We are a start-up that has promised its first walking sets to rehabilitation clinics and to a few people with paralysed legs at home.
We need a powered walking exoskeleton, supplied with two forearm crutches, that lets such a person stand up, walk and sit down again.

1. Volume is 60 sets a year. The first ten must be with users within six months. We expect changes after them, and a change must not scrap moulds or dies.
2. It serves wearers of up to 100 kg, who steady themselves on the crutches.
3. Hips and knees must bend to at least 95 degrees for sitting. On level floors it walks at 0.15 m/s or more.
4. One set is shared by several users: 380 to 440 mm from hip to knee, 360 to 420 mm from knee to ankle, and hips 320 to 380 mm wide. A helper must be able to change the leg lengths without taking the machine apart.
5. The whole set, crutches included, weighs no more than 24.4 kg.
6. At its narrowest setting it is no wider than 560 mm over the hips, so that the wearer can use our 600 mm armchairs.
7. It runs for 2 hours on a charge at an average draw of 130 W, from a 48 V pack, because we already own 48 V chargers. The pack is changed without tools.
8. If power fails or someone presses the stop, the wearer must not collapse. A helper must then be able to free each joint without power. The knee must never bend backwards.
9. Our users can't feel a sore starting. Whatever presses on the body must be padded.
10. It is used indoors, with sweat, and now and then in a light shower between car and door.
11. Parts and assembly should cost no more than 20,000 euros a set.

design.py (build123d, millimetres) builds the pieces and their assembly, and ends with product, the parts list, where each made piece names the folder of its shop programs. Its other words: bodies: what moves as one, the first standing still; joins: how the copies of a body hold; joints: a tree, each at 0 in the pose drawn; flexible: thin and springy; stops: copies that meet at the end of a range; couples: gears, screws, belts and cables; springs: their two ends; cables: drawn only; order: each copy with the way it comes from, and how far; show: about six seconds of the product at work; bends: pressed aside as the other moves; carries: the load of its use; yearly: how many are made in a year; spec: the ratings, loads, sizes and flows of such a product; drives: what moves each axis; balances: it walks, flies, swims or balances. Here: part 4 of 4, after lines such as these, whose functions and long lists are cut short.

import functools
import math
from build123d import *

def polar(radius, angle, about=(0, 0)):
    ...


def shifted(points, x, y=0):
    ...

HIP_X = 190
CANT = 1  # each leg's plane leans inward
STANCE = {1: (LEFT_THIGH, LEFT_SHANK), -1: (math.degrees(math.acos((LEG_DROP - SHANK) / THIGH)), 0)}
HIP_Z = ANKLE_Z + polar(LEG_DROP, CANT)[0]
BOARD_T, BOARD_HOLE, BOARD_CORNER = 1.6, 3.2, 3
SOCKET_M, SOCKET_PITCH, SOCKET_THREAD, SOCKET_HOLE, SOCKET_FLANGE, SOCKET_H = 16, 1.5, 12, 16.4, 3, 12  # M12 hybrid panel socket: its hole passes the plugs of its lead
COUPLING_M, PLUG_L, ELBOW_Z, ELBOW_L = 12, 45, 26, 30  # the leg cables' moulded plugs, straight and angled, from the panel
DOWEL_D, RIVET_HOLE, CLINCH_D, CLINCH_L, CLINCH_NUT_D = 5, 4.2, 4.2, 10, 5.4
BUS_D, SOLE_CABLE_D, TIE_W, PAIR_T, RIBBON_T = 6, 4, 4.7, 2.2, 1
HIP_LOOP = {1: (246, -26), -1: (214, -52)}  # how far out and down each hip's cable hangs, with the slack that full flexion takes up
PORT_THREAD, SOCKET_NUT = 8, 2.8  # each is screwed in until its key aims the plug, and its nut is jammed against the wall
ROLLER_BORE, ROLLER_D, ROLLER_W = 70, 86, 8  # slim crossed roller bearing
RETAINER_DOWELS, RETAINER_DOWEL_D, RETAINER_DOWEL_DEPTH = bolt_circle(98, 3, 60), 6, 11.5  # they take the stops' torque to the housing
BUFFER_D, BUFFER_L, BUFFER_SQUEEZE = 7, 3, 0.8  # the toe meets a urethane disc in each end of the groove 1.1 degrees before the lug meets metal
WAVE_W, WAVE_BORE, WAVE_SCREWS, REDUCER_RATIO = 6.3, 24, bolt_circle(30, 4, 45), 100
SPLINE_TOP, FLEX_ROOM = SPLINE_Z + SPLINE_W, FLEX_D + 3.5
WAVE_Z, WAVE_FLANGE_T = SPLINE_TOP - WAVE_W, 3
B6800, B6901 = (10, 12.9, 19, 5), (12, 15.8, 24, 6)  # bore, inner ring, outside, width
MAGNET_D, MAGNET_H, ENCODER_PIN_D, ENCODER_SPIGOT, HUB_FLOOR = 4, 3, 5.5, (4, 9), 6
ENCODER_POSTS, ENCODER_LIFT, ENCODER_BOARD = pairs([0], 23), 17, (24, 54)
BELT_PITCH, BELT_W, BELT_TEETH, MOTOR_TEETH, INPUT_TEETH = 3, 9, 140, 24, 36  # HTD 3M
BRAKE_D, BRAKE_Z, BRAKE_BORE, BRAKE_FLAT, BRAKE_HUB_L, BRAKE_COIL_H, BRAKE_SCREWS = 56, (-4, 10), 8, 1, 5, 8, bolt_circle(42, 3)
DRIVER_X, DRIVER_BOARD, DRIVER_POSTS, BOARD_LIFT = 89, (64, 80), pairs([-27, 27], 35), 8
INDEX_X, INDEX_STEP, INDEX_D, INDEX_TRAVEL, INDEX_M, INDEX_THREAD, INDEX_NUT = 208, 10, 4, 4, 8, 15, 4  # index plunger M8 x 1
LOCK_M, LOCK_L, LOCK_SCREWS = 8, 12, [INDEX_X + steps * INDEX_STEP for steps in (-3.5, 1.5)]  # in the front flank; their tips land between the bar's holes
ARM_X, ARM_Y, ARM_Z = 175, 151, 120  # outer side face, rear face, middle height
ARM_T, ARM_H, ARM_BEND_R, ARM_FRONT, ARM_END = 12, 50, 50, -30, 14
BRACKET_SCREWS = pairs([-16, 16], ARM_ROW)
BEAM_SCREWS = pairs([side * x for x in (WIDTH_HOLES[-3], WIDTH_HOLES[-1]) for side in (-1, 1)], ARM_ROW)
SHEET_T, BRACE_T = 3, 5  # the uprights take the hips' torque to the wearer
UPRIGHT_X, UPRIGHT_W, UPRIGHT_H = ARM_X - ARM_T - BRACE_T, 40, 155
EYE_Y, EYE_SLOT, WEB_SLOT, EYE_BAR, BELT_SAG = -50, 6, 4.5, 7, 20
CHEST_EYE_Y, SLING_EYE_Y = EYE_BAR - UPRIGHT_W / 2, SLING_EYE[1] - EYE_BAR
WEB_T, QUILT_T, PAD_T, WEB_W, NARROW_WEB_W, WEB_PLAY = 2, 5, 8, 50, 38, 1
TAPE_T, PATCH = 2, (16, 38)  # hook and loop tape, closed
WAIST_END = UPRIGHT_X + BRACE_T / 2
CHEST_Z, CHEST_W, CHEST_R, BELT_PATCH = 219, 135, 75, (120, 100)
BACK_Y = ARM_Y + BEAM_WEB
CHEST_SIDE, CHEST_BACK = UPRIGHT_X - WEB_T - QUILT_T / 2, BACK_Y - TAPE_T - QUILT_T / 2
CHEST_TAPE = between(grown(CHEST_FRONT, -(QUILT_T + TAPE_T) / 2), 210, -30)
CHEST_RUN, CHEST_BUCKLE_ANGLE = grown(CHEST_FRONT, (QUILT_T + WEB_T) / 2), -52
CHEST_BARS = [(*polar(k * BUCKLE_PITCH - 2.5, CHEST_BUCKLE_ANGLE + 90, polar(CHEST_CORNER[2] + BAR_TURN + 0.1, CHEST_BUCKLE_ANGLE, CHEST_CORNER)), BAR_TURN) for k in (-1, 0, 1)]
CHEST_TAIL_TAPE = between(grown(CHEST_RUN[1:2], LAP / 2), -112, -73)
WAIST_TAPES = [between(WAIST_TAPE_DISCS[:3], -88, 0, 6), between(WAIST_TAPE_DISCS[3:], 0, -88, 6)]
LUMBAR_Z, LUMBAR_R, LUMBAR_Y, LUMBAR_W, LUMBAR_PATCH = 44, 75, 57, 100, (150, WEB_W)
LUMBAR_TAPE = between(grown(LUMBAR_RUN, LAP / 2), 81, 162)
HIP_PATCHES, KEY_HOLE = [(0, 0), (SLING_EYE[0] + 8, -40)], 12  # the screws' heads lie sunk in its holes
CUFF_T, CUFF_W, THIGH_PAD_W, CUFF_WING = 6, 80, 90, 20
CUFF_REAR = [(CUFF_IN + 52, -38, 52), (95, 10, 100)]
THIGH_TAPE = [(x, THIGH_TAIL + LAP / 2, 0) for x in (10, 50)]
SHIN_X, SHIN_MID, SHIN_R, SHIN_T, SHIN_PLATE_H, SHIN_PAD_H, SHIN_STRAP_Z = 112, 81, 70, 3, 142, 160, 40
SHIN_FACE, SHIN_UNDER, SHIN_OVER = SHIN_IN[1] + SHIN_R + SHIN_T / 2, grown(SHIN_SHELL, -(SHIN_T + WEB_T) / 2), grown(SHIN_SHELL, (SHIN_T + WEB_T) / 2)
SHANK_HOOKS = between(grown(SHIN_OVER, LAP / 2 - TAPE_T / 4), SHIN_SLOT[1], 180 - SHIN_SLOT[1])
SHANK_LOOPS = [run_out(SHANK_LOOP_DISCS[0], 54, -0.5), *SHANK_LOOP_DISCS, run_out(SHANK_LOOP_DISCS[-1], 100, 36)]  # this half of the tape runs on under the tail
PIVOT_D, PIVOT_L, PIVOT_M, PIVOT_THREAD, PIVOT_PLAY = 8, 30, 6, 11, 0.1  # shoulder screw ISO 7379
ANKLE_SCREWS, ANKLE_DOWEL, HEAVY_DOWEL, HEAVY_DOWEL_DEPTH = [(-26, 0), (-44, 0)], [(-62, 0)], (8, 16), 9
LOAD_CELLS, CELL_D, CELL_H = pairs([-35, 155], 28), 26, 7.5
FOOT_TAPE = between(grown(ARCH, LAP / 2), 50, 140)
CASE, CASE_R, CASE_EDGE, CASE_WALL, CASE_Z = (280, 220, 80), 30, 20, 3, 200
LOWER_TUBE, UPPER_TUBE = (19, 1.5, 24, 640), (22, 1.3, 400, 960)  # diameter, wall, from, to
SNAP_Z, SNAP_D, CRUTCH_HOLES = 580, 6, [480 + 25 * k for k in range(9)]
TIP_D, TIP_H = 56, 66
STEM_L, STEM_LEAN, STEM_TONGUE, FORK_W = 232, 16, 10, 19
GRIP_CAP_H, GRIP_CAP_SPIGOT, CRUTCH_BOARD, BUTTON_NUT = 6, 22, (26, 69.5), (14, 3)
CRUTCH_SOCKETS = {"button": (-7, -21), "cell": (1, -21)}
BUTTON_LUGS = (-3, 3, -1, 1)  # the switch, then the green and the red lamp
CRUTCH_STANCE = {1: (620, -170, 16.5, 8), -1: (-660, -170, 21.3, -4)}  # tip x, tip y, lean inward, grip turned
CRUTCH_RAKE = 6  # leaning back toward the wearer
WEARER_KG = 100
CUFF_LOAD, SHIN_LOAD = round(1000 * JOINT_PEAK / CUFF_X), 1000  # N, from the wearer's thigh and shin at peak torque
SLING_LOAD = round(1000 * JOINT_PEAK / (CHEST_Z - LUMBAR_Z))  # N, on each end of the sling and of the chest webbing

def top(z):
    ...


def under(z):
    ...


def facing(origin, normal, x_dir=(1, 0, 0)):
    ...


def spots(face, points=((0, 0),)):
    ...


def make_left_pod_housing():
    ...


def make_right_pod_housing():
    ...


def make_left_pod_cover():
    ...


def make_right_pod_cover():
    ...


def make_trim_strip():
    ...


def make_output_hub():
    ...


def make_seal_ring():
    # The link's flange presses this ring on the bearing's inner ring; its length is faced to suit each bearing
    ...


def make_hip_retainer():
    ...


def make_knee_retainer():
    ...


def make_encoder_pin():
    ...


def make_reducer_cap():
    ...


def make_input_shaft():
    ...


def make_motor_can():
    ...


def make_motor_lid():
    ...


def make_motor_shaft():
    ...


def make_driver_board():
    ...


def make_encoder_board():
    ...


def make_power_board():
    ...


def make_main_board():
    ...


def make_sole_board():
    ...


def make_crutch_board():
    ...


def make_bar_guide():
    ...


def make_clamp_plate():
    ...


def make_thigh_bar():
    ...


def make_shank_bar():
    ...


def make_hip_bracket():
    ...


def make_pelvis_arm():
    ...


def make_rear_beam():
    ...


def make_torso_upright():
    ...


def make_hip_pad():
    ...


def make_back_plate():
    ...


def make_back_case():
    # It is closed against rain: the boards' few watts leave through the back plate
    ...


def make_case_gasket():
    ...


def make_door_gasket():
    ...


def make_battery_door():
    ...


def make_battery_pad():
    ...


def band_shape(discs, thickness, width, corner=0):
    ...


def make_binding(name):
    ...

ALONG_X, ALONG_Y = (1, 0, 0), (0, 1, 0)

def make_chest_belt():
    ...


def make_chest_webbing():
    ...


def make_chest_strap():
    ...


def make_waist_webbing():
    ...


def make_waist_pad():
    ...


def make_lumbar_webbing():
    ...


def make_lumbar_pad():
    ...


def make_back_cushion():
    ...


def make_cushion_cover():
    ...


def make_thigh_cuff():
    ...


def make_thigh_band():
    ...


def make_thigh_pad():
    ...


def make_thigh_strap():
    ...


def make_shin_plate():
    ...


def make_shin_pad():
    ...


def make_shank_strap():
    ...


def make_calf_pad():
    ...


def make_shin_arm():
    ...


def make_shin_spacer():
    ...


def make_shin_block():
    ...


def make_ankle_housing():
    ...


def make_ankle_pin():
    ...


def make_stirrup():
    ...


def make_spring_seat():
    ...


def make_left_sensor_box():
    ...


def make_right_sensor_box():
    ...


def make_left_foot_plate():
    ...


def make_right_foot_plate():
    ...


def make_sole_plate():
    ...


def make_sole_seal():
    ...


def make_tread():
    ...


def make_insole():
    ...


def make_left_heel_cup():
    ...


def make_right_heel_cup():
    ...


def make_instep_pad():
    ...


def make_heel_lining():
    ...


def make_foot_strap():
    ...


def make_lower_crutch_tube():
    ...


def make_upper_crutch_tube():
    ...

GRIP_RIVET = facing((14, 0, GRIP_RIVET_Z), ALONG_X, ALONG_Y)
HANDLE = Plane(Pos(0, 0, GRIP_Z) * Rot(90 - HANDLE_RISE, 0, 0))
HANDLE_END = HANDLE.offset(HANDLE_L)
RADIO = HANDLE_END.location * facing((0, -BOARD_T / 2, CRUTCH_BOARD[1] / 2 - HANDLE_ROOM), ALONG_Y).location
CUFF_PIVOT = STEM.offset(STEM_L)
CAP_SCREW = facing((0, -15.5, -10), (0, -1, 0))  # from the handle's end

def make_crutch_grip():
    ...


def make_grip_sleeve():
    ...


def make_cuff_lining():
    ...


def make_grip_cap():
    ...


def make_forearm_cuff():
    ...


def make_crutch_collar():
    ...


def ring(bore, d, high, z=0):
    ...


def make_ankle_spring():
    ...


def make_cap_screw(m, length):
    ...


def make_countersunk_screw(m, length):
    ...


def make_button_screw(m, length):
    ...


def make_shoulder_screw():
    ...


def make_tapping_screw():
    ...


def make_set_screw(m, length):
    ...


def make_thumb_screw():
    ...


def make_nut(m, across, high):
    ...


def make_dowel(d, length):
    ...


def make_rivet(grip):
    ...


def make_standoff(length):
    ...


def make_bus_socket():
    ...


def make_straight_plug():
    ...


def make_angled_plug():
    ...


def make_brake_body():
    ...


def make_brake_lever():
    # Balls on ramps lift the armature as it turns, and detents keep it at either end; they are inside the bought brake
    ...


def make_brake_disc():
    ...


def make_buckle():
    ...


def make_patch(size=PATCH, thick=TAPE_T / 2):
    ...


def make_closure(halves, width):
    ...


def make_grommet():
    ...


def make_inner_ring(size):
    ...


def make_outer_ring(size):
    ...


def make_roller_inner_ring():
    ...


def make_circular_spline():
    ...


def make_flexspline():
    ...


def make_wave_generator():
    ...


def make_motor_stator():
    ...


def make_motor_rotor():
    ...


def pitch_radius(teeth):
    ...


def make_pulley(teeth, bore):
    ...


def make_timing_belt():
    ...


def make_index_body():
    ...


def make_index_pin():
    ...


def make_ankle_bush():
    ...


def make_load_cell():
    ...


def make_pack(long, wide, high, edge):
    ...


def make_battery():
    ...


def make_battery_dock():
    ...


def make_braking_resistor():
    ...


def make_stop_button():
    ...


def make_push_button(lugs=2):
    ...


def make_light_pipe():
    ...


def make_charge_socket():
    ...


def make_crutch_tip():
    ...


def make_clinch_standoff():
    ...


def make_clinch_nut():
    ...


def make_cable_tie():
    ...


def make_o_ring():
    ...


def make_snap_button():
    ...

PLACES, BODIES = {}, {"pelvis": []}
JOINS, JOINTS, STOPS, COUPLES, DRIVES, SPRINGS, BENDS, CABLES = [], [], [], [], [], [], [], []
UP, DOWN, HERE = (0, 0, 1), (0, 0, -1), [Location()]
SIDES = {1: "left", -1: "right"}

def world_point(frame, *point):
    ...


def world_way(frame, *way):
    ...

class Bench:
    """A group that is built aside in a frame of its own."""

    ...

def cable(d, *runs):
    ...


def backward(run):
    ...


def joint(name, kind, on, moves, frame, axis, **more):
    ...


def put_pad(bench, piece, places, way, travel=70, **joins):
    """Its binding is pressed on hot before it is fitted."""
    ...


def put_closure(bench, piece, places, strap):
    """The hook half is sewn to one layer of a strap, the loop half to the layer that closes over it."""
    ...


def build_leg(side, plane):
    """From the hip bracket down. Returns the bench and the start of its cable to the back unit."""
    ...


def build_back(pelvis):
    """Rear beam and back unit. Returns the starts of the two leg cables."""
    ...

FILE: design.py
def build_exoskeleton():
    pelvis = Bench("pelvis", Pos(0, 0, HIP_Z), "pelvis")
    leg_cables = build_back(pelvis)
    pelvis.put("Pelvis arm", [Pos(0, 0, ARM_Z) * Rot(0, turn, 0) for turn in (0, 180)], (0, -1, 0))
    pelvis.put("Button screw M6x25", spots(facing((0, ARM_Y - ARM_T, ARM_Z), (0, -1, 0)), BEAM_SCREWS))
    for side in SIDES:
        pelvis.put("Torso upright", [Pos(side * WAIST_END - BRACE_T / 2, 0, ARM_Z) * Plane.YZ.location], (0, 0, -side))
        inside = facing((side * UPRIGHT_X, 0, 0), (-side, 0, 0), (0, -side, 0))
        leg, hip_feed = build_leg(side, Pos(side * HIP_X, 0, HIP_Z) * Rot(0, side * CANT, 0) * facing((0, 0, 0), (side, 0, 0), DOWN).location)
        pelvis.take(leg, (side, 0, 0), 200)
        pelvis.put("Button screw M6x25", spots(inside, shifted(BRACKET_SCREWS, 0, ARM_Z)))
        out, low = HIP_LOOP[side]
        loop = pelvis.run((side * out, 200, 108, 0, 0, -1), (side * 190, 186, low + 14, -side * 0.2, -0.6, -1), (side * 186, 144, low, 0, -1, 0.3), (side * 204, 88, 8, side * 0.3, -1, -0.2))
        cable(BUS_D, leg_cables[side], loop, backward(hip_feed))
    for side in SIDES:  # the hip pads peel off their patches
        face = facing((side * UPRIGHT_X, 0, ARM_Z), (-side, 0, 0), ALONG_Y)
        patches, number = [(y, -side * z) for y, z in HIP_PATCHES], 1 + (side < 0)
        pelvis.put("Hook patch", spots(face, patches), travel=20, glue=f"Torso upright-{number}")
        pelvis.put("Loop patch", spots(face.offset(TAPE_T / 2), patches), travel=20, glue=f"Hip pad-{number}")
    lumbar = pelvis.at(Pos(0, 0, LUMBAR_Z))
    sling = lumbar.put("Lumbar webbing", way="threaded")
    put_closure(lumbar, "Lumbar closure", HERE, sling)
    patch = lumbar.put("Lumbar pad patch", spots(facing((0, LUMBAR_Y + LUMBAR_R - WEB_T / 2, 0), (0, -1, 0))), travel=20, sew=sling)
    put_pad(lumbar, "Lumbar pad", HERE, (0, -1, 0), 120, glue=patch)
    for side in SIDES:
        pelvis.put("Hip pad", [Pos(side * (UPRIGHT_X - TAPE_T - QUILT_T / 2) - QUILT_T / 2, 0, ARM_Z) * Plane.YZ.location], (0, 0, -side), 30)
    chest = pelvis.at(Pos(0, 0, CHEST_Z))
    patch = chest.put("Chest belt patch", spots(facing((0, BACK_Y, 0), (0, -1, 0))), travel=20, glue="Back plate-1")
    belt = put_pad(chest, "Chest belt", HERE, "wound", sew=patch)
    put_closure(chest, "Chest closure", HERE, belt)
    cushion = spots(facing((0, CHEST_BACK - QUILT_T / 2, 0), (0, -1, 0)))
    chest.put("Back cushion", cushion, glue=belt)
    chest.put("Cushion cover", cushion, sew=belt)
    chest.put("Chest buckle", [Pos(*CHEST_BARS[1][:2]) * Rot(0, 0, CHEST_BUCKLE_ANGLE - 90)], ALONG_Y)
    chest.put("Chest strap", way="threaded")
    put_closure(chest, "Chest tail closure", HERE, chest.put("Chest webbing", way="threaded"))
    waist = [Pos(0, EYE_Y, ARM_Z) * Rot(BELT_SAG, 0, 0)]
    webbing = pelvis.put("Waist webbing", waist, "threaded")
    put_closure(pelvis, "Waist closure", waist, webbing)
    put_pad(pelvis, "Waist pad", waist, "wound", sew=webbing)
    return pelvis


def build_crutch(side):
    x, y, lean, turn = CRUTCH_STANCE[side]
    tilt = Rot(0, -side * lean, 0) * Rot(-CRUTCH_RAKE, 0, turn)
    lift = TIP_D / 2 * math.hypot(*world_way(tilt, *UP)[:2])
    crutch = Bench(f"{SIDES[side]} crutch", Pos(x, y, lift) * tilt, "pelvis")
    lower = crutch.put("Lower crutch tube")
    crutch.put("Crutch tip", way=DOWN, press=lower)
    crutch.put("Snap button", [Pos(0, 0, SNAP_Z) * Rot(0, 0, 90)], travel=100)
    upper = crutch.aside("top")
    tube = upper.put("Upper crutch tube")
    upper.put("Crutch collar", spots(top(UPPER_TUBE[2])), DOWN, snap=tube)
    grip = upper.put("Crutch grip", travel=135)
    upper.put("Rivet 4x28", spots(GRIP_RIVET))
    upper.put("Grip sleeve", way="wound", glue=grip)
    radio = upper.aside("radio", RADIO)
    board = radio.put("Crutch board")
    radio.put("Crutch cell", spots(under(0)), glue=board)
    handle_way = tuple(HANDLE.z_dir)
    upper.take(radio, handle_way, 100)
    cap = upper.aside("cap", HANDLE_END.location)
    cap.put("Grip cap")
    cap.put("Grip button", spots(top(GRIP_CAP_H)))
    cap.put("Grip button nut", spots(under(GRIP_CAP_H - CASE_WALL)))
    upper.take(cap, handle_way)
    upper.put("Tapping screw", [HANDLE_END.location * CAP_SCREW.location], travel=20)
    cuff, pivot = f"{SIDES[side]} forearm cuff", CUFF_PIVOT.location * Plane.YZ.location
    shell = upper.put("Forearm cuff", spots(CUFF_PIVOT), body=cuff)
    upper.put("Cuff lining", spots(CUFF_PIVOT), "wound", body=cuff, glue=shell)
    upper.put("Cap screw M4x25", [pivot * top(FORK_W / 2).location], body=cuff)
    upper.put("Lock nut M4", [pivot * under(-FORK_W / 2).location], body=cuff)
    joint(cuff, "hinge", crutch.body, cuff, crutch.frame * pivot, UP, slack=True)
    crutch.take(upper, travel=260)
    edge, lead_z = -CRUTCH_BOARD[1] / 2, BOARD_T + 1.5
    (button_x, y), (cell_x, _) = CRUTCH_SOCKETS.values()
    for lug in BUTTON_LUGS:
        cable(0.8, cap.run((lug, 0.5, GRIP_CAP_H - 22, 0, 0.6, -1)), radio.run((button_x + lug / 2, edge + 6, lead_z + 1, 0, 1, 0), (button_x + lug / 2, y, lead_z, 0, 1, 0)))
    for x in (cell_x - 0.5, cell_x + 0.5):
        cable(0.8, radio.run((x, -15, -2.5, 0, -1, 0), (x, edge, -2.5, 0, -1, 0), (x, edge - 2.8, 0.3, 0, 0, 1), (x, edge, lead_z, 0, 1, 0), (x, y, lead_z, 0, 1, 0)))
    return crutch


def copies(piece, shape):
    return [place * shape for place in PLACES[piece]]


def stride(left, right, seconds):
    move = {}
    for side, angles in ((1, left), (-1, right)):
        thigh, shank = STANCE[side]
        move.update({f"{SIDES[side]} {name}": angle - drawn for name, angle, drawn in zip(("hip", "knee", "ankle"), angles, (thigh, thigh - shank, 0))})
        move.update({f"{SIDES[side]} ankle {end} seat": angles[2] for end in ("front", "rear")})
    return {"move": move, "seconds": seconds, "steady": True}


def made(material, finish, *names):
    return {name: {"folder": name.lower().replace(" ", "_"), "material": material, "finish": finish} for name in names}


def unit(name, material, finish, grams, *threads):
    return {"bought": name, "material": material, "finish": finish, "grams": grams, **({"threads": list(threads)} if threads else {})}


def thread(male, d, pitch, start, end, at=(0, 0)):
    return {"male": male, "d": d, "pitch": pitch, "from": [*at, start], "to": [*at, end]}


exoskeleton = build_exoskeleton()
for hand in SIDES:
    exoskeleton.take(build_crutch(hand), (hand, 0, 0), 200)

if __name__ == "__main__":
    assembly = Compound(children=[
        *copies("Left pod housing", make_left_pod_housing()),  # Left pod housing
        *copies("Right pod housing", make_right_pod_housing()),  # Right pod housing
        *copies("Output hub", make_output_hub()),  # Output hub
        *copies("Seal ring", make_seal_ring()),  # Seal ring
        *copies("Hip retainer", make_hip_retainer()),  # Hip retainer
        *copies("Knee retainer", make_knee_retainer()),  # Knee retainer
        *copies("Reducer cap", make_reducer_cap()),  # Reducer cap
        *copies("Thigh bar", make_thigh_bar()),  # Thigh bar
        *copies("Shank bar", make_shank_bar()),  # Shank bar
        *copies("Hip bracket", make_hip_bracket()),  # Hip bracket
        *copies("Shin arm", make_shin_arm()),  # Shin arm
        *copies("Ankle housing", make_ankle_housing()),  # Ankle housing
        *copies("Stirrup", make_stirrup()),  # Stirrup
        *copies("Motor can", make_motor_can()),  # Motor can
        *copies("Motor lid", make_motor_lid()),  # Motor lid
        *copies("Bar guide", make_bar_guide()),  # Bar guide
        *copies("Clamp plate", make_clamp_plate()),  # Clamp plate
        *copies("Pelvis arm", make_pelvis_arm()),  # Pelvis arm
        *copies("Rear beam", make_rear_beam()),  # Rear beam
        *copies("Torso upright", make_torso_upright()),  # Torso upright
        *copies("Back plate", make_back_plate()),  # Back plate
        *copies("Shin block", make_shin_block()),  # Shin block
        *copies("Shin spacer", make_shin_spacer()),  # Shin spacer
        *copies("Lower crutch tube", make_lower_crutch_tube()),  # Lower crutch tube
        *copies("Upper crutch tube", make_upper_crutch_tube()),  # Upper crutch tube
        *copies("Left foot plate", make_left_foot_plate()),  # Left foot plate
        *copies("Right foot plate", make_right_foot_plate()),  # Right foot plate
        *copies("Sole plate", make_sole_plate()),  # Sole plate
        *copies("Thigh cuff", make_thigh_cuff()),  # Thigh cuff
        *copies("Shin plate", make_shin_plate()),  # Shin plate
        *copies("Left heel cup", make_left_heel_cup()),  # Left heel cup
        *copies("Right heel cup", make_right_heel_cup()),  # Right heel cup
        *copies("Input shaft", make_input_shaft()),  # Input shaft
        *copies("Motor shaft", make_motor_shaft()),  # Motor shaft
        *copies("Ankle pin", make_ankle_pin()),  # Ankle pin
        *copies("Spring seat", make_spring_seat()),  # Spring seat
        *copies("Encoder pin", make_encoder_pin()),  # Encoder pin
        *copies("Left pod cover", make_left_pod_cover()),  # Left pod cover
        *copies("Right pod cover", make_right_pod_cover()),  # Right pod cover
        *copies("Back case", make_back_case()),  # Back case
        *copies("Battery door", make_battery_door()),  # Battery door
        *copies("Battery pad", make_battery_pad()),  # Battery pad
        *copies("Case gasket", make_case_gasket()),  # Case gasket
        *copies("Door gasket", make_door_gasket()),  # Door gasket
        *copies("Sole seal", make_sole_seal()),  # Sole seal
        *copies("Left sensor box", make_left_sensor_box()),  # Left sensor box
        *copies("Right sensor box", make_right_sensor_box()),  # Right sensor box
        *copies("Crutch grip", make_crutch_grip()),  # Crutch grip
        *copies("Grip cap", make_grip_cap()),  # Grip cap
        *copies("Forearm cuff", make_forearm_cuff()),  # Forearm cuff
        *copies("Crutch collar", make_crutch_collar()),  # Crutch collar
        *copies("Trim strip", make_trim_strip()),  # Trim strip
        *copies("Tread", make_tread()),  # Tread
        *copies("Insole", make_insole()),  # Insole
        *copies("Back cushion", make_back_cushion()),  # Back cushion
        *copies("Chest belt", make_chest_belt()),  # Chest belt
        *copies("Waist pad", make_waist_pad()),  # Waist pad
        *copies("Lumbar pad", make_lumbar_pad()),  # Lumbar pad
        *copies("Hip pad", make_hip_pad()),  # Hip pad
        *copies("Cushion cover", make_cushion_cover()),  # Cushion cover
        *copies("Thigh pad", make_thigh_pad()),  # Thigh pad
        *copies("Shin pad", make_shin_pad()),  # Shin pad
        *copies("Instep pad", make_instep_pad()),  # Instep pad
        *copies("Calf pad", make_calf_pad()),  # Calf pad
        *copies("Heel lining", make_heel_lining()),  # Heel lining
        *copies("Grip sleeve", make_grip_sleeve()),  # Grip sleeve
        *copies("Cuff lining", make_cuff_lining()),  # Cuff lining
        *copies("Chest webbing", make_chest_webbing()),  # Chest webbing
        *copies("Chest strap", make_chest_strap()),  # Chest strap
        *copies("Waist webbing", make_waist_webbing()),  # Waist webbing
        *copies("Lumbar webbing", make_lumbar_webbing()),  # Lumbar webbing
        *copies("Thigh band", make_thigh_band()),  # Thigh band
        *copies("Thigh strap", make_thigh_strap()),  # Thigh strap
        *copies("Shank strap", make_shank_strap()),  # Shank strap
        *copies("Foot strap", make_foot_strap()),  # Foot strap
        *copies("Driver board", make_driver_board()),  # Driver board
        *copies("Encoder board", make_encoder_board()),  # Encoder board
        *copies("Power board", make_power_board()),  # Power board
        *copies("Main board", make_main_board()),  # Main board
        *copies("Sole board", make_sole_board()),  # Sole board
        *copies("Crutch board", make_crutch_board()),  # Crutch board
        *copies("Cap screw M3x20", make_cap_screw(3, 20)),  # Cap screw M3x20
        *copies("Cap screw M4x10", make_cap_screw(4, 10)),  # Cap screw M4x10
        *copies("Cap screw M4x12", make_cap_screw(4, 12)),  # Cap screw M4x12
        *copies("Cap screw M4x25", make_cap_screw(4, 25)),  # Cap screw M4x25
        *copies("Cap screw M6x16", make_cap_screw(6, 16)),  # Cap screw M6x16
        *copies("Cap screw M6x35", make_cap_screw(6, 35)),  # Cap screw M6x35
        *copies("Countersunk screw M3x8", make_countersunk_screw(3, 8)),  # Countersunk screw M3x8
        *copies("Countersunk screw M3x12", make_countersunk_screw(3, 12)),  # Countersunk screw M3x12
        *copies("Countersunk screw M5x16", make_countersunk_screw(5, 16)),  # Countersunk screw M5x16
        *copies("Countersunk screw M6x20", make_countersunk_screw(6, 20)),  # Countersunk screw M6x20
        *copies("Button screw M3x6", make_button_screw(3, 6)),  # Button screw M3x6
        *copies("Button screw M3x10", make_button_screw(3, 10)),  # Button screw M3x10
        *copies("Button screw M3x12", make_button_screw(3, 12)),  # Button screw M3x12
        *copies("Button screw M4x8", make_button_screw(4, 8)),  # Button screw M4x8
        *copies("Button screw M4x12", make_button_screw(4, 12)),  # Button screw M4x12
        *copies("Button screw M5x12", make_button_screw(5, 12)),  # Button screw M5x12
        *copies("Button screw M5x18", make_button_screw(5, 18)),  # Button screw M5x18
        *copies("Button screw M6x25", make_button_screw(6, 25)),  # Button screw M6x25
        *copies("Button screw M8x12", make_button_screw(8, 12)),  # Button screw M8x12
        *copies("Set screw M4x4", make_set_screw(4, 4)),  # Set screw M4x4
        *copies("Set screw M8x12", make_set_screw(LOCK_M, LOCK_L)),  # Set screw M8x12
        *copies("Shoulder screw", make_shoulder_screw()),  # Shoulder screw
        *copies("Tapping screw", make_tapping_screw()),  # Tapping screw
        *copies("Lock nut M4", make_nut(4, 7, 5)),  # Lock nut M4
        *copies("Clinch nut", make_clinch_nut()),  # Clinch nut
        *copies("Plunger nut", make_nut(INDEX_M, 13, INDEX_NUT)),  # Plunger nut
        *copies("Washer M8", ring(8.4, 16, 1.6)),  # Washer M8
        *copies("Dowel 5x10", make_dowel(DOWEL_D, 10)),  # Dowel 5x10
        *copies("Dowel 8x16", make_dowel(*HEAVY_DOWEL)),  # Dowel 8x16
        *copies("Retainer dowel", make_dowel(RETAINER_DOWEL_D, 16)),  # Retainer dowel
        *copies("Rivet 4x28", make_rivet(28)),  # Rivet 4x28
        *copies("Insert M4", ring(4, 5, 8, -8)),  # Insert M4
        *copies("Clinch standoff", make_clinch_standoff()),  # Clinch standoff
        *copies("Encoder magnet", ring(0, MAGNET_D, MAGNET_H)),  # Encoder magnet
        *copies("Output O-ring", make_o_ring()),  # Output O-ring
        *copies("Bearing 6800 inner ring", make_inner_ring(B6800)),  # Bearing 6800 inner ring
        *copies("Bearing 6800 outer ring", make_outer_ring(B6800)),  # Bearing 6800 outer ring
        *copies("Bearing 6901 inner ring", make_inner_ring(B6901)),  # Bearing 6901 inner ring
        *copies("Bearing 6901 outer ring", make_outer_ring(B6901)),  # Bearing 6901 outer ring
        *copies("Joint bearing inner ring", make_roller_inner_ring()),  # Joint bearing inner ring
        *copies("Joint bearing outer ring", make_outer_ring((ROLLER_BORE, 77.5, ROLLER_D, ROLLER_W))),  # Joint bearing outer ring
        *copies("Circular spline", make_circular_spline()),  # Circular spline
        *copies("Flexspline", make_flexspline()),  # Flexspline
        *copies("Wave generator", make_wave_generator()),  # Wave generator
        *copies("Motor stator", make_motor_stator()),  # Motor stator
        *copies("Motor rotor", make_motor_rotor()),  # Motor rotor
        *copies("Motor pulley", make_pulley(MOTOR_TEETH, B6800[0])),  # Motor pulley
        *copies("Input pulley", make_pulley(INPUT_TEETH, B6901[0])),  # Input pulley
        *copies("Timing belt", make_timing_belt()),  # Timing belt
        *copies("Brake body", make_brake_body()),  # Brake body
        *copies("Brake lever", make_brake_lever()),  # Brake lever
        *copies("Brake disc", make_brake_disc()),  # Brake disc
        *copies("Stop buffer", ring(0, BUFFER_D, BUFFER_L)),  # Stop buffer
        *copies("Standoff M3x8", make_standoff(BOARD_LIFT)),  # Standoff M3x8
        *copies("Standoff M3x17", make_standoff(ENCODER_LIFT)),  # Standoff M3x17
        *copies("Bus socket", make_bus_socket()),  # Bus socket
        *copies("Straight plug", make_straight_plug()),  # Straight plug
        *copies("Angled plug", make_angled_plug()),  # Angled plug
        *copies("Socket nut", make_nut(SOCKET_M, 19, SOCKET_NUT)),  # Socket nut
        *copies("Grommet", make_grommet()),  # Grommet
        *copies("Cable tie", make_cable_tie()),  # Cable tie
        *copies("Index plunger body", make_index_body()),  # Index plunger body
        *copies("Index plunger pin", make_index_pin()),  # Index plunger pin
        *copies("Ankle bush", make_ankle_bush()),  # Ankle bush
        *copies("Front ankle spring", make_ankle_spring()),  # Front ankle spring
        *copies("Rear ankle spring", make_ankle_spring()),  # Rear ankle spring
        *copies("Load cell", make_load_cell()),  # Load cell
        *copies("Thigh buckle", make_buckle()),  # Thigh buckle
        *copies("Chest buckle", make_buckle()),  # Chest buckle
        *copies("Chest closure", band_shape(CHEST_TAPE, TAPE_T, 2 * WEB_W)),  # Chest closure
        *copies("Chest tail closure", band_shape(CHEST_TAIL_TAPE, TAPE_T, WEB_W)),  # Chest tail closure
        *copies("Waist closure", make_closure(WAIST_TAPES, NARROW_WEB_W)),  # Waist closure
        *copies("Lumbar closure", band_shape(LUMBAR_TAPE, TAPE_T, WEB_W)),  # Lumbar closure
        *copies("Thigh closure", band_shape(THIGH_TAPE, TAPE_T, WEB_W)),  # Thigh closure
        *copies("Shank closure", make_closure([SHANK_HOOKS, SHANK_LOOPS], WEB_W)),  # Shank closure
        *copies("Foot closure", band_shape(FOOT_TAPE, TAPE_T, NARROW_WEB_W)),  # Foot closure
        *copies("Hook patch", make_patch()),  # Hook patch
        *copies("Loop patch", make_patch()),  # Loop patch
        *copies("Chest belt patch", make_patch(BELT_PATCH, TAPE_T)),  # Chest belt patch
        *copies("Lumbar pad patch", make_patch(LUMBAR_PATCH, TAPE_T)),  # Lumbar pad patch
        *copies("Chest belt binding", make_binding("chest_belt")),  # Chest belt binding
        *copies("Waist pad binding", make_binding("waist_pad")),  # Waist pad binding
        *copies("Lumbar pad binding", make_binding("lumbar_pad")),  # Lumbar pad binding
        *copies("Thigh pad binding", make_binding("thigh_pad")),  # Thigh pad binding
        *copies("Shin pad binding", make_binding("shin_pad")),  # Shin pad binding
        *copies("Instep pad binding", make_binding("instep_pad")),  # Instep pad binding
        *copies("Battery", make_battery()),  # Battery
        *copies("Battery dock", make_battery_dock()),  # Battery dock
        *copies("Braking resistor", make_braking_resistor()),  # Braking resistor
        *copies("Thumb screw", make_thumb_screw()),  # Thumb screw
        *copies("Light pipe", make_light_pipe()),  # Light pipe
        *copies("Stop button", make_stop_button()),  # Stop button
        *copies("Stop button nut", make_nut(16, 19, 4)),  # Stop button nut
        *copies("Power button", make_push_button()),  # Power button
        *copies("Power button nut", make_nut(12, *BUTTON_NUT)),  # Power button nut
        *copies("Grip button", make_push_button(len(BUTTON_LUGS))),  # Grip button
        *copies("Grip button nut", make_nut(12, *BUTTON_NUT)),  # Grip button nut
        *copies("Charge socket", make_charge_socket()),  # Charge socket
        *copies("Charge socket nut", make_nut(10, 13, 2.5)),  # Charge socket nut
        *copies("Crutch tip", make_crutch_tip()),  # Crutch tip
        *copies("Snap button", make_snap_button()),  # Snap button
        *copies("Crutch cell", make_pack(12, 30, 4, 1.5)),  # Crutch cell
    ])

JOINT_BEARING = "slim crossed roller bearing 70 x 86 x 8, static 12.7 kN"
REDUCER = "strain wave reducer, flat component set 25, 100 to 1, 47 N m, 110 N m peak"
MOTOR = "frameless torque motor 70 x 10, bore 40, 48 V, 0.75 N m, 3500 rpm, Hall sensors"
BRAKE = "slim spring-applied brake 1 N m, 56 x 14, bore 8 with a flat, 48 V to release, held at 14 V, 1.4 W, with a detented hand release lever"
PATCHES = "self-adhesive hook and loop tape 16 wide"
HYBRID = "M12 hybrid, keyed, IP67, 2 power contacts 63 V 16 A for 1.5 mm2 and 4 signal contacts"
PLUNGER = "index plunger M8x1, short thread, pin 4, travel 4"
STOP_BUTTON = "one-piece mushroom emergency stop switch for a 16 mm hole, twist release, 2 NC, 3 A"
POWER_BUTTON = "panel push button 12 mm, latching, raised, 60 V, 2 A"
GRIP_BUTTON = "panel push button 12 mm, momentary, raised, green, 2 A, with a green and red ring lamp 2 V 3 mA"
CHARGE_SOCKET = "charging socket for a 10 mm hole, 3 keyed contacts, 60 V, 3 A"
# One leg through a gait cycle (hip, knee, ankle): heel strike, stance, toe off, swing. The other is half a cycle behind.
# The floor turns the ankle in stance; in swing its springs hold the limp foot 2 degrees up, and the toe clears by 30. No joint passes 80 degrees a second.
GAIT = [(18, 4, 2), (11, 5, -6), (5, 4, -1), (0, 3, 3), (-6, 3, 9), (-11, 3, 14), (-5, 42, 12), (24, 74, 2), (40, 60, 2), (33, 28, 2)]

product = {
    "name": "Powered walking exoskeleton with forearm crutches",

    "yearly": 60,
    "pieces": {
        **made("aluminium 7075-T6", "aluminium", "Left pod housing", "Right pod housing", "Output hub", "Seal ring", "Hip retainer", "Knee retainer", "Reducer cap",
               "Thigh bar", "Shank bar", "Hip bracket", "Shin arm", "Ankle housing", "Stirrup"),
        **made("aluminium 6061-T6", "aluminium", "Motor can", "Motor lid", "Bar guide", "Clamp plate", "Pelvis arm", "Rear beam", "Torso upright", "Back plate",
               "Thigh cuff", "Shin plate", "Shin block", "Shin spacer", "Lower crutch tube", "Upper crutch tube"),
        **made("aluminium 7075-T6", "black anodised aluminium", "Left foot plate", "Right foot plate"),
        **made("aluminium 6061-T6", "black anodised aluminium", "Sole plate"),
        **made("aluminium 5052-H32", "aluminium", "Left heel cup", "Right heel cup"),
        **made("stainless steel 303", "stainless steel", "Input shaft", "Motor shaft", "Encoder pin", "Ankle pin", "Spring seat"),
        **made("PA12", "white paint", "Left pod cover", "Right pod cover", "Back case", "Left sensor box", "Right sensor box"),
        **made("aluminium 6061-T6", "white paint", "Battery door"),
        **made("PA12", "#9a9c98 plastic", "Crutch grip", "Grip cap", "Forearm cuff", "Crutch collar"),
        **made("acrylic", "#e8641e plastic", "Trim strip"),
        **made("rubber", "black rubber", "Tread", "Insole"),
        **made("foam", "grey foam", "Back cushion", "Battery pad", "Case gasket", "Door gasket", "Sole seal"),
        **made("foam", "#a6aaaa fabric", "Waist pad", "Lumbar pad", "Hip pad", "Thigh pad", "Shin pad", "Instep pad",
               "Calf pad", "Heel lining", "Grip sleeve", "Cuff lining"),  # orthotic padding: foam sheet that comes faced with cloth on both sides
        **made("fabric", "#a6aaaa fabric", "Chest belt", "Cushion cover"),
        **made("fabric", "#bcbebe fabric", "Chest webbing", "Chest strap", "Waist webbing", "Lumbar webbing", "Thigh band", "Thigh strap", "Shank strap", "Foot strap"),
        **made("FR4", "green", "Driver board", "Encoder board", "Power board", "Main board", "Sole board", "Crutch board"),
        # Black screws are class 12.9, zinc-plated ones 10.9. All screws in metal get thread locker, but for the bars' set screws and the thumb screws.
        "Cap screw M3x20": {"bought": "ISO4762 M3x20", "finish": "blackened steel"},
        "Cap screw M4x10": {"bought": "ISO4762 M4x10", "finish": "stainless steel"},
        "Cap screw M4x12": {"bought": "ISO4762 M4x12", "finish": "blackened steel"},
        "Cap screw M4x25": {"bought": "ISO4762 M4x25", "finish": "stainless steel"},
        "Cap screw M6x16": {"bought": "ISO4762 M6x16", "finish": "zinc steel"},
        "Cap screw M6x35": {"bought": "ISO4762 M6x35", "finish": "zinc steel"},
        "Countersunk screw M3x8": {"bought": "ISO10642 M3x8", "finish": "stainless steel"},
        "Countersunk screw M3x12": {"bought": "ISO10642 M3x12", "finish": "zinc steel"},
        "Countersunk screw M5x16": {"bought": "ISO10642 M5x16", "finish": "zinc steel"},
        "Countersunk screw M6x20": {"bought": "ISO10642 M6x20", "finish": "zinc steel"},
        "Button screw M3x6": {"bought": "ISO7380 M3x6", "finish": "stainless steel"},
        "Button screw M3x10": {"bought": "ISO7380 M3x10", "finish": "stainless steel"},
        "Button screw M3x12": {"bought": "ISO7380 M3x12", "finish": "stainless steel"},
        "Button screw M4x8": {"bought": "ISO7380 M4x8", "finish": "stainless steel"},
        "Button screw M4x12": {"bought": "ISO7380 M4x12", "finish": "stainless steel"},
        "Button screw M5x12": {"bought": "ISO7380 M5x12", "finish": "zinc steel"},
        "Button screw M5x18": {"bought": "ISO7380 M5x18", "finish": "zinc steel"},
        "Button screw M6x25": {"bought": "ISO7380 M6x25", "finish": "zinc steel"},
        "Button screw M8x12": {"bought": "ISO7380 M8x12", "finish": "zinc steel"},
        "Set screw M4x4": {"bought": "ISO4026 M4x4"},
        "Set screw M8x12": {"bought": "ISO4026 M8x12"},
        "Shoulder screw": unit("shoulder screw 8 x 30, M6, ISO 7379, 12.9", "alloy steel 12.9", "blackened steel", 19, thread(True, PIVOT_M, 1, -2.6, -PIVOT_THREAD)),
        "Tapping screw": {"bought": "TAPPING 2.9x9.5"},
        "Lock nut M4": {"bought": "ISO10511 M4"},
        "Clinch nut": {"bought": "CLINCH M4"},
        "Plunger nut": {"bought": "ISO4035 M8x1"},
        "Washer M8": {"bought": "ISO7089 M8"},
        "Dowel 5x10": {"bought": "ISO2338 5x10"},
        "Dowel 8x16": {"bought": "ISO2338 8x16"},
        "Retainer dowel": unit("hardened dowel pin 6 m6 x 16, steel, ISO 8734", "hardened steel, 60 HRC", "ground steel", 3.5),
        "Rivet 4x28": {"bought": "RIVET 4x28"},
        "Insert M4": {"bought": "INSERT M4x8"},
        "Clinch standoff": {"bought": "STANDOFF M3x10"},
        "Encoder magnet": {"bought": "MAGNET 4x3"},  # magnetised across
        "Output O-ring": {"bought": "ORING 78x1.5"},
        "Bearing 6800 inner ring": {"bought": "BEARING 6800"},  # all ball bearings are sealed on both sides
        "Bearing 6800 outer ring": {"bought": "BEARING 6800"},
        "Bearing 6901 inner ring": {"bought": "BEARING 6901"},
        "Bearing 6901 outer ring": {"bought": "BEARING 6901"},
        "Joint bearing inner ring": unit(JOINT_BEARING, "bearing steel", "bright steel", 50),
        "Joint bearing outer ring": unit(JOINT_BEARING, "bearing steel", "bright steel", 55),
        "Circular spline": unit(REDUCER, "cast iron", "grey steel", 140),
        "Flexspline": unit(REDUCER, "alloy steel", "bright steel", 35),
        "Wave generator": unit(REDUCER, "bearing steel", "bright steel", 65, *[thread(False, 3, 0.5, WAVE_Z, SPLINE_TOP, at) for at in WAVE_SCREWS]),
        "Motor stator": unit(MOTOR, "electrical steel", "copper", 185),
        "Motor rotor": unit(MOTOR, "steel", "nickel", 65),
        "Motor pulley": unit("timing pulley HTD 3M, 24 teeth, 9 mm belt, bore 10, no hub", "aluminium", "aluminium", 11,
                             {"male": False, "d": 4, "pitch": 0.7, "from": [B6800[0] / 2, 0, 0], "to": [pitch_radius(MOTOR_TEETH) - 1, 0, 0]}),
        "Input pulley": unit("timing pulley HTD 3M, 36 teeth, 9 mm belt, bore 12, no hub", "aluminium", "aluminium", 26,
                             {"male": False, "d": 4, "pitch": 0.7, "from": [B6901[0] / 2, 0, 0], "to": [pitch_radius(INPUT_TEETH) - 1, 0, 0]}),
        "Timing belt": unit(f"timing belt round-tooth 3 mm, 9 wide, endless, {BELT_PITCH * BELT_TEETH} long, {BELT_TEETH} teeth", "rubber", "black rubber", 10),
        "Brake body": unit(BRAKE, "steel", "zinc steel", 145, *[thread(False, 3, 0.5, BRAKE_Z[1], BRAKE_Z[1] - BRAKE_COIL_H + 1, at) for at in BRAKE_SCREWS]),
        "Brake lever": unit(BRAKE, "steel", "zinc steel", 25),
        "Brake disc": unit(BRAKE, "steel", "grey steel", 12),
        "Stop buffer": unit("urethane rubber bumper 7 x 3, 90 Shore A", "urethane rubber", "black rubber", 0.1),
        "Standoff M3x8": unit("male-female hexagon standoff M3 x 8 + 6, brass", "brass", "brass", 1.9, thread(True, 3, 0.5, 0, -6), thread(False, 3, 0.5, 8, 2)),
        "Standoff M3x17": unit("male-female hexagon standoff M3 x 17 + 6, brass", "brass", "brass", 3.8, thread(True, 3, 0.5, 0, -6), thread(False, 3, 0.5, 17, 11)),
        "Bus socket": unit(f"positionable panel socket M16 x 1.5 with leads, {HYBRID}", "brass", "nickel", 14,
                           thread(True, SOCKET_M, SOCKET_PITCH, 0, -SOCKET_THREAD), thread(True, COUPLING_M, 1, SOCKET_FLANGE, SOCKET_H)),
        "Straight plug": unit(f"straight moulded cable plug, {HYBRID}", "PA6", "black plastic", 13, thread(False, COUPLING_M, 1, SOCKET_FLANGE + 2, SOCKET_H)),
        "Angled plug": unit(f"angled moulded cable plug, {HYBRID}", "PA6", "black plastic", 14, thread(False, COUPLING_M, 1, SOCKET_FLANGE + 2, SOCKET_H)),
        "Grommet": {**unit("rubber grommet for a 12 mm hole, 12 x 8, 2 mm panel", "rubber", "black rubber", 0.95), "flexible": True},
        "Cable tie": unit("nylon cable tie, 2.5 wide, 80 N, closed round a 4 mm cable", "PA6", "white plastic", 0.1),
        "Socket nut": unit("brass locknut M16 x 1.5, 19 across flats", "brass", "nickel", 3, thread(False, SOCKET_M, SOCKET_PITCH, 0, SOCKET_NUT)),
        "Index plunger body": unit(PLUNGER, "steel", "zinc steel", 5, thread(True, INDEX_M, 1, 0, -INDEX_THREAD)),
        "Index plunger pin": unit(PLUNGER, "steel", "black plastic", 6),
        "Ankle bush": unit("flanged composite bush 12 x 14 x 7, flange 20", "mild steel strip with sintered bronze and PTFE lining", "tin-plated steel", 3.35),
        "Front ankle spring": unit("die spring ISO 10243, heavy, 16 x 64 free, 30 N/mm, 19 of travel, shot-peened", "spring steel", "red paint", 40),
        "Rear ankle spring": unit("die spring ISO 10243, extra heavy, 16 x 64 free, 54 N/mm, 16 of travel, shot-peened", "spring steel", "yellow paint", 46),
        "Load cell": unit("flat load cell 26 x 7.5, 1 kN, full bridge 1 kilohm", "stainless steel 304", "stainless steel", 20, thread(False, 3, 0.5, CELL_H, 1.5)),
        **{f"{name} buckle": unit("three-bar steel ladder buckle for 50 mm webbing, 2 kN", "steel", "nickel", 21) for name in ("Thigh", "Chest")},
        **{f"{name} closure": unit(f"sew-on hook and loop tape {wide} wide, both halves", "fabric", "#a6aaaa fabric", grams)
           for name, wide, grams in (("Chest", 2 * WEB_W, 22), ("Chest tail", WEB_W, 5), ("Waist", NARROW_WEB_W, 4.4), ("Lumbar", WEB_W, 9), ("Thigh", WEB_W, 1.4), ("Shank", WEB_W, 4.5), ("Foot", NARROW_WEB_W, 2))},
        "Hook patch": unit(PATCHES, "fabric", "#a6aaaa fabric", 0.3),
        "Loop patch": unit(PATCHES, "fabric", "#a6aaaa fabric", 0.3),
        **{f"{name} patch": unit(f"hook and loop tape {size[1]} wide, a self-adhesive and a sew-on half", "fabric", "#a6aaaa fabric", grams)
           for name, size, grams in (("Chest belt", BELT_PATCH, 9), ("Lumbar pad", LUMBAR_PATCH, 5))},
        **{f"{name} binding": unit("soft binding tape 25 wide with a hot-melt back, off the roll", "fabric", "#989c9c fabric", grams)
           for name, grams in (("Chest belt", 14), ("Waist pad", 4), ("Lumbar pad", 6), ("Thigh pad", 7), ("Shin pad", 4), ("Instep pad", 3))},
        "Battery": unit("lithium-ion battery pack 48 V 6.4 Ah, 300 Wh, 13S2P, 40 A peak, with protection board, thermistor and blade socket", "ABS", "blue plastic", 1450),
        "Battery dock": unit("battery blade connector, 2 poles, keyed, 60 V, 40 A, with leads", "PA6", "black plastic", 12),
        "Braking resistor": unit("aluminium-housed braking resistor 22 ohm, 50 W, 250 W for 5 s, with thermal fuse and leads", "aluminium", "aluminium", 32),
        "Thumb screw": unit("flat knurled thumb screw DIN 653 M4 x 10", "stainless steel 304", "stainless steel", 6, thread(True, 4, 0.7, 0, -10)),
        "Light pipe": unit("rigid panel light pipe 3 x 70 with a head", "PC", "clear", 0.6),
        "Stop button": unit(STOP_BUTTON, "PA6", "red plastic", 16, thread(True, 16, 1, 0, -9.5)),
        "Stop button nut": unit(STOP_BUTTON, "PA6", "grey plastic", 1.5, thread(False, 16, 1, 0, 4)),
        "Power button": unit(POWER_BUTTON, "stainless steel 304", "stainless steel", 6, thread(True, 12, 0.75, 0, -12)),
        "Power button nut": unit(POWER_BUTTON, "brass", "nickel", 1.1, thread(False, 12, 0.75, 0, 3)),
        "Grip button": unit(GRIP_BUTTON, "stainless steel 304", "#2fa878 paint", 6, thread(True, 12, 0.75, 0, -12)),
        "Grip button nut": unit(GRIP_BUTTON, "brass", "nickel", 1.1, thread(False, 12, 0.75, 0, 3)),
        "Charge socket": unit(CHARGE_SOCKET, "brass", "nickel", 6, thread(True, 10, 0.75, 0, -12)),
        "Charge socket nut": unit(CHARGE_SOCKET, "brass", "nickel", 1, thread(False, 10, 0.75, 0, 2.5)),
        "Crutch tip": unit("flared crutch tip for 19 mm tube", "rubber", "#e09a1e rubber", 75),
        "Snap button": {**unit("tube snap button 6 mm, double, for 19 mm tube", "spring steel", "zinc steel", 5), "flexible": True},
        "Crutch cell": unit("lithium polymer pouch cell 3.7 V, 110 mAh, 4 x 12 x 30, with protection and thermistor", "aluminium", "aluminium", 3),
    },
    "bodies": BODIES,
    "joins": JOINS,
    "joints": JOINTS,
    "stops": STOPS,
    "couples": COUPLES,
    "drives": DRIVES,
    "springs": SPRINGS,
    "bends": BENDS,
    # Rails
    #   48 V pack: battery, its dock, two wires, 30 A fuse (58 V) on the power board. The charge socket (2 A) has a fuse of its own.
    #   48 V drives: through the power board's DC relay (60 V, 50 A), with precharge and a 15 A fuse a leg; 4.4 A rated and 9.9 A peak a motor.
    #     Above 58 V a comparator switches the braking resistor onto this rail: 150 W for the seconds of sitting down.
    #   12 V logic, 1 A: from the power board's converter, behind the power button, with a 0.5 A fuse a leg. Each board makes its own 3.3 V.
    #   12 V permit line, 4 mA: through the stop button and the main board's enable. Without it, gates in hardware shut every bridge and let every brake close.
    #   12 V for the gate drivers: made on each driver board from the drives' rail.
    #   3.7 V, 0.1 A: the cell in each crutch grip.
    # Loads and inputs
    #   Each motor: three phase wires and a Hall lead to the driver board in its pod.
    #   Each brake: two wires to that driver board, which pulls it off with 48 V, 0.35 A, and holds it with 30% pulses.
    #   Each motor encoder and joint encoder: a six-core lead to that driver board.
    #   Driver boards: plugged cables (48 V and ground in 1.5 mm2 ETFE, 12 V logic, permit, CAN) from the back unit to each hip, and from hip to knee.
    #     Inside, each socket's lead ends in an XT30 plug (30 A peak) and a JST GH plug.
    #   Sole boards: 12 V and CAN from the knee's second socket, on a five-way plug. Each load cell: a four-core lead to its sole board, on a four-way plug.
    #   Main board, with tilt sensor and radio: 12 V, CAN and the relay's enable from the power board.
    #   Stop button: one contact drops the relay, the other the permit line. Either cuts all four drives and leaves the logic running.
    #     Its six lamps shine through light pipes in the case: four show the charge, one ready and the mode, one a fault.
    #   Grip buttons: four wires to the crutch board, which sends by radio. There are no fans.
    #     Their ring lamps tell the wearer: green for ready, amber for a pack under a quarter, red for a fault, and blinking for the crutch's own cell.
    #     A helper frees each joint by its brake's lever. Before standing up, each motor is tried against its brake, and a brake left free is a fault.
    "cables": CABLES,
    "order": exoskeleton.steps,
    "show": [stride(GAIT[k % len(GAIT)], GAIT[(k + len(GAIT) // 2) % len(GAIT)], 0.5) for k in range(13)],
    "balances": True,  # it is the wearer who balances it, on the crutches
    "carries": [{"on": ["Insole-1", "Insole-2"], "newtons": 10 * WEARER_KG}],
    "spec": {
        "grams": 24400,
        "volts": 48, "watts": 130, "run_hours": 2,
        "loads": [{"on": "Thigh cuff-2", "newtons": CUFF_LOAD, "way": [0, 1, 0], "at": world_point(PLACES["Thigh cuff"][1], *polar(CUFF_REAR[1][2] - CUFF_T / 2, -90, CUFF_REAR[1]), 0)},
                  {"on": "Shin plate-2", "newtons": SHIN_LOAD, "way": [0, -1, 0], "at": world_point(PLACES["Shin plate"][1], SHIN_MID, SHIN_FACE - SHIN_T, 0)},
                  {"on": "Torso upright-2", "newtons": SLING_LOAD, "way": [0, 1, 0], "at": world_point(PLACES["Torso upright"][1], SLING_EYE_Y, LUMBAR_Z - ARM_Z, BRACE_T / 2)}],
    },
}
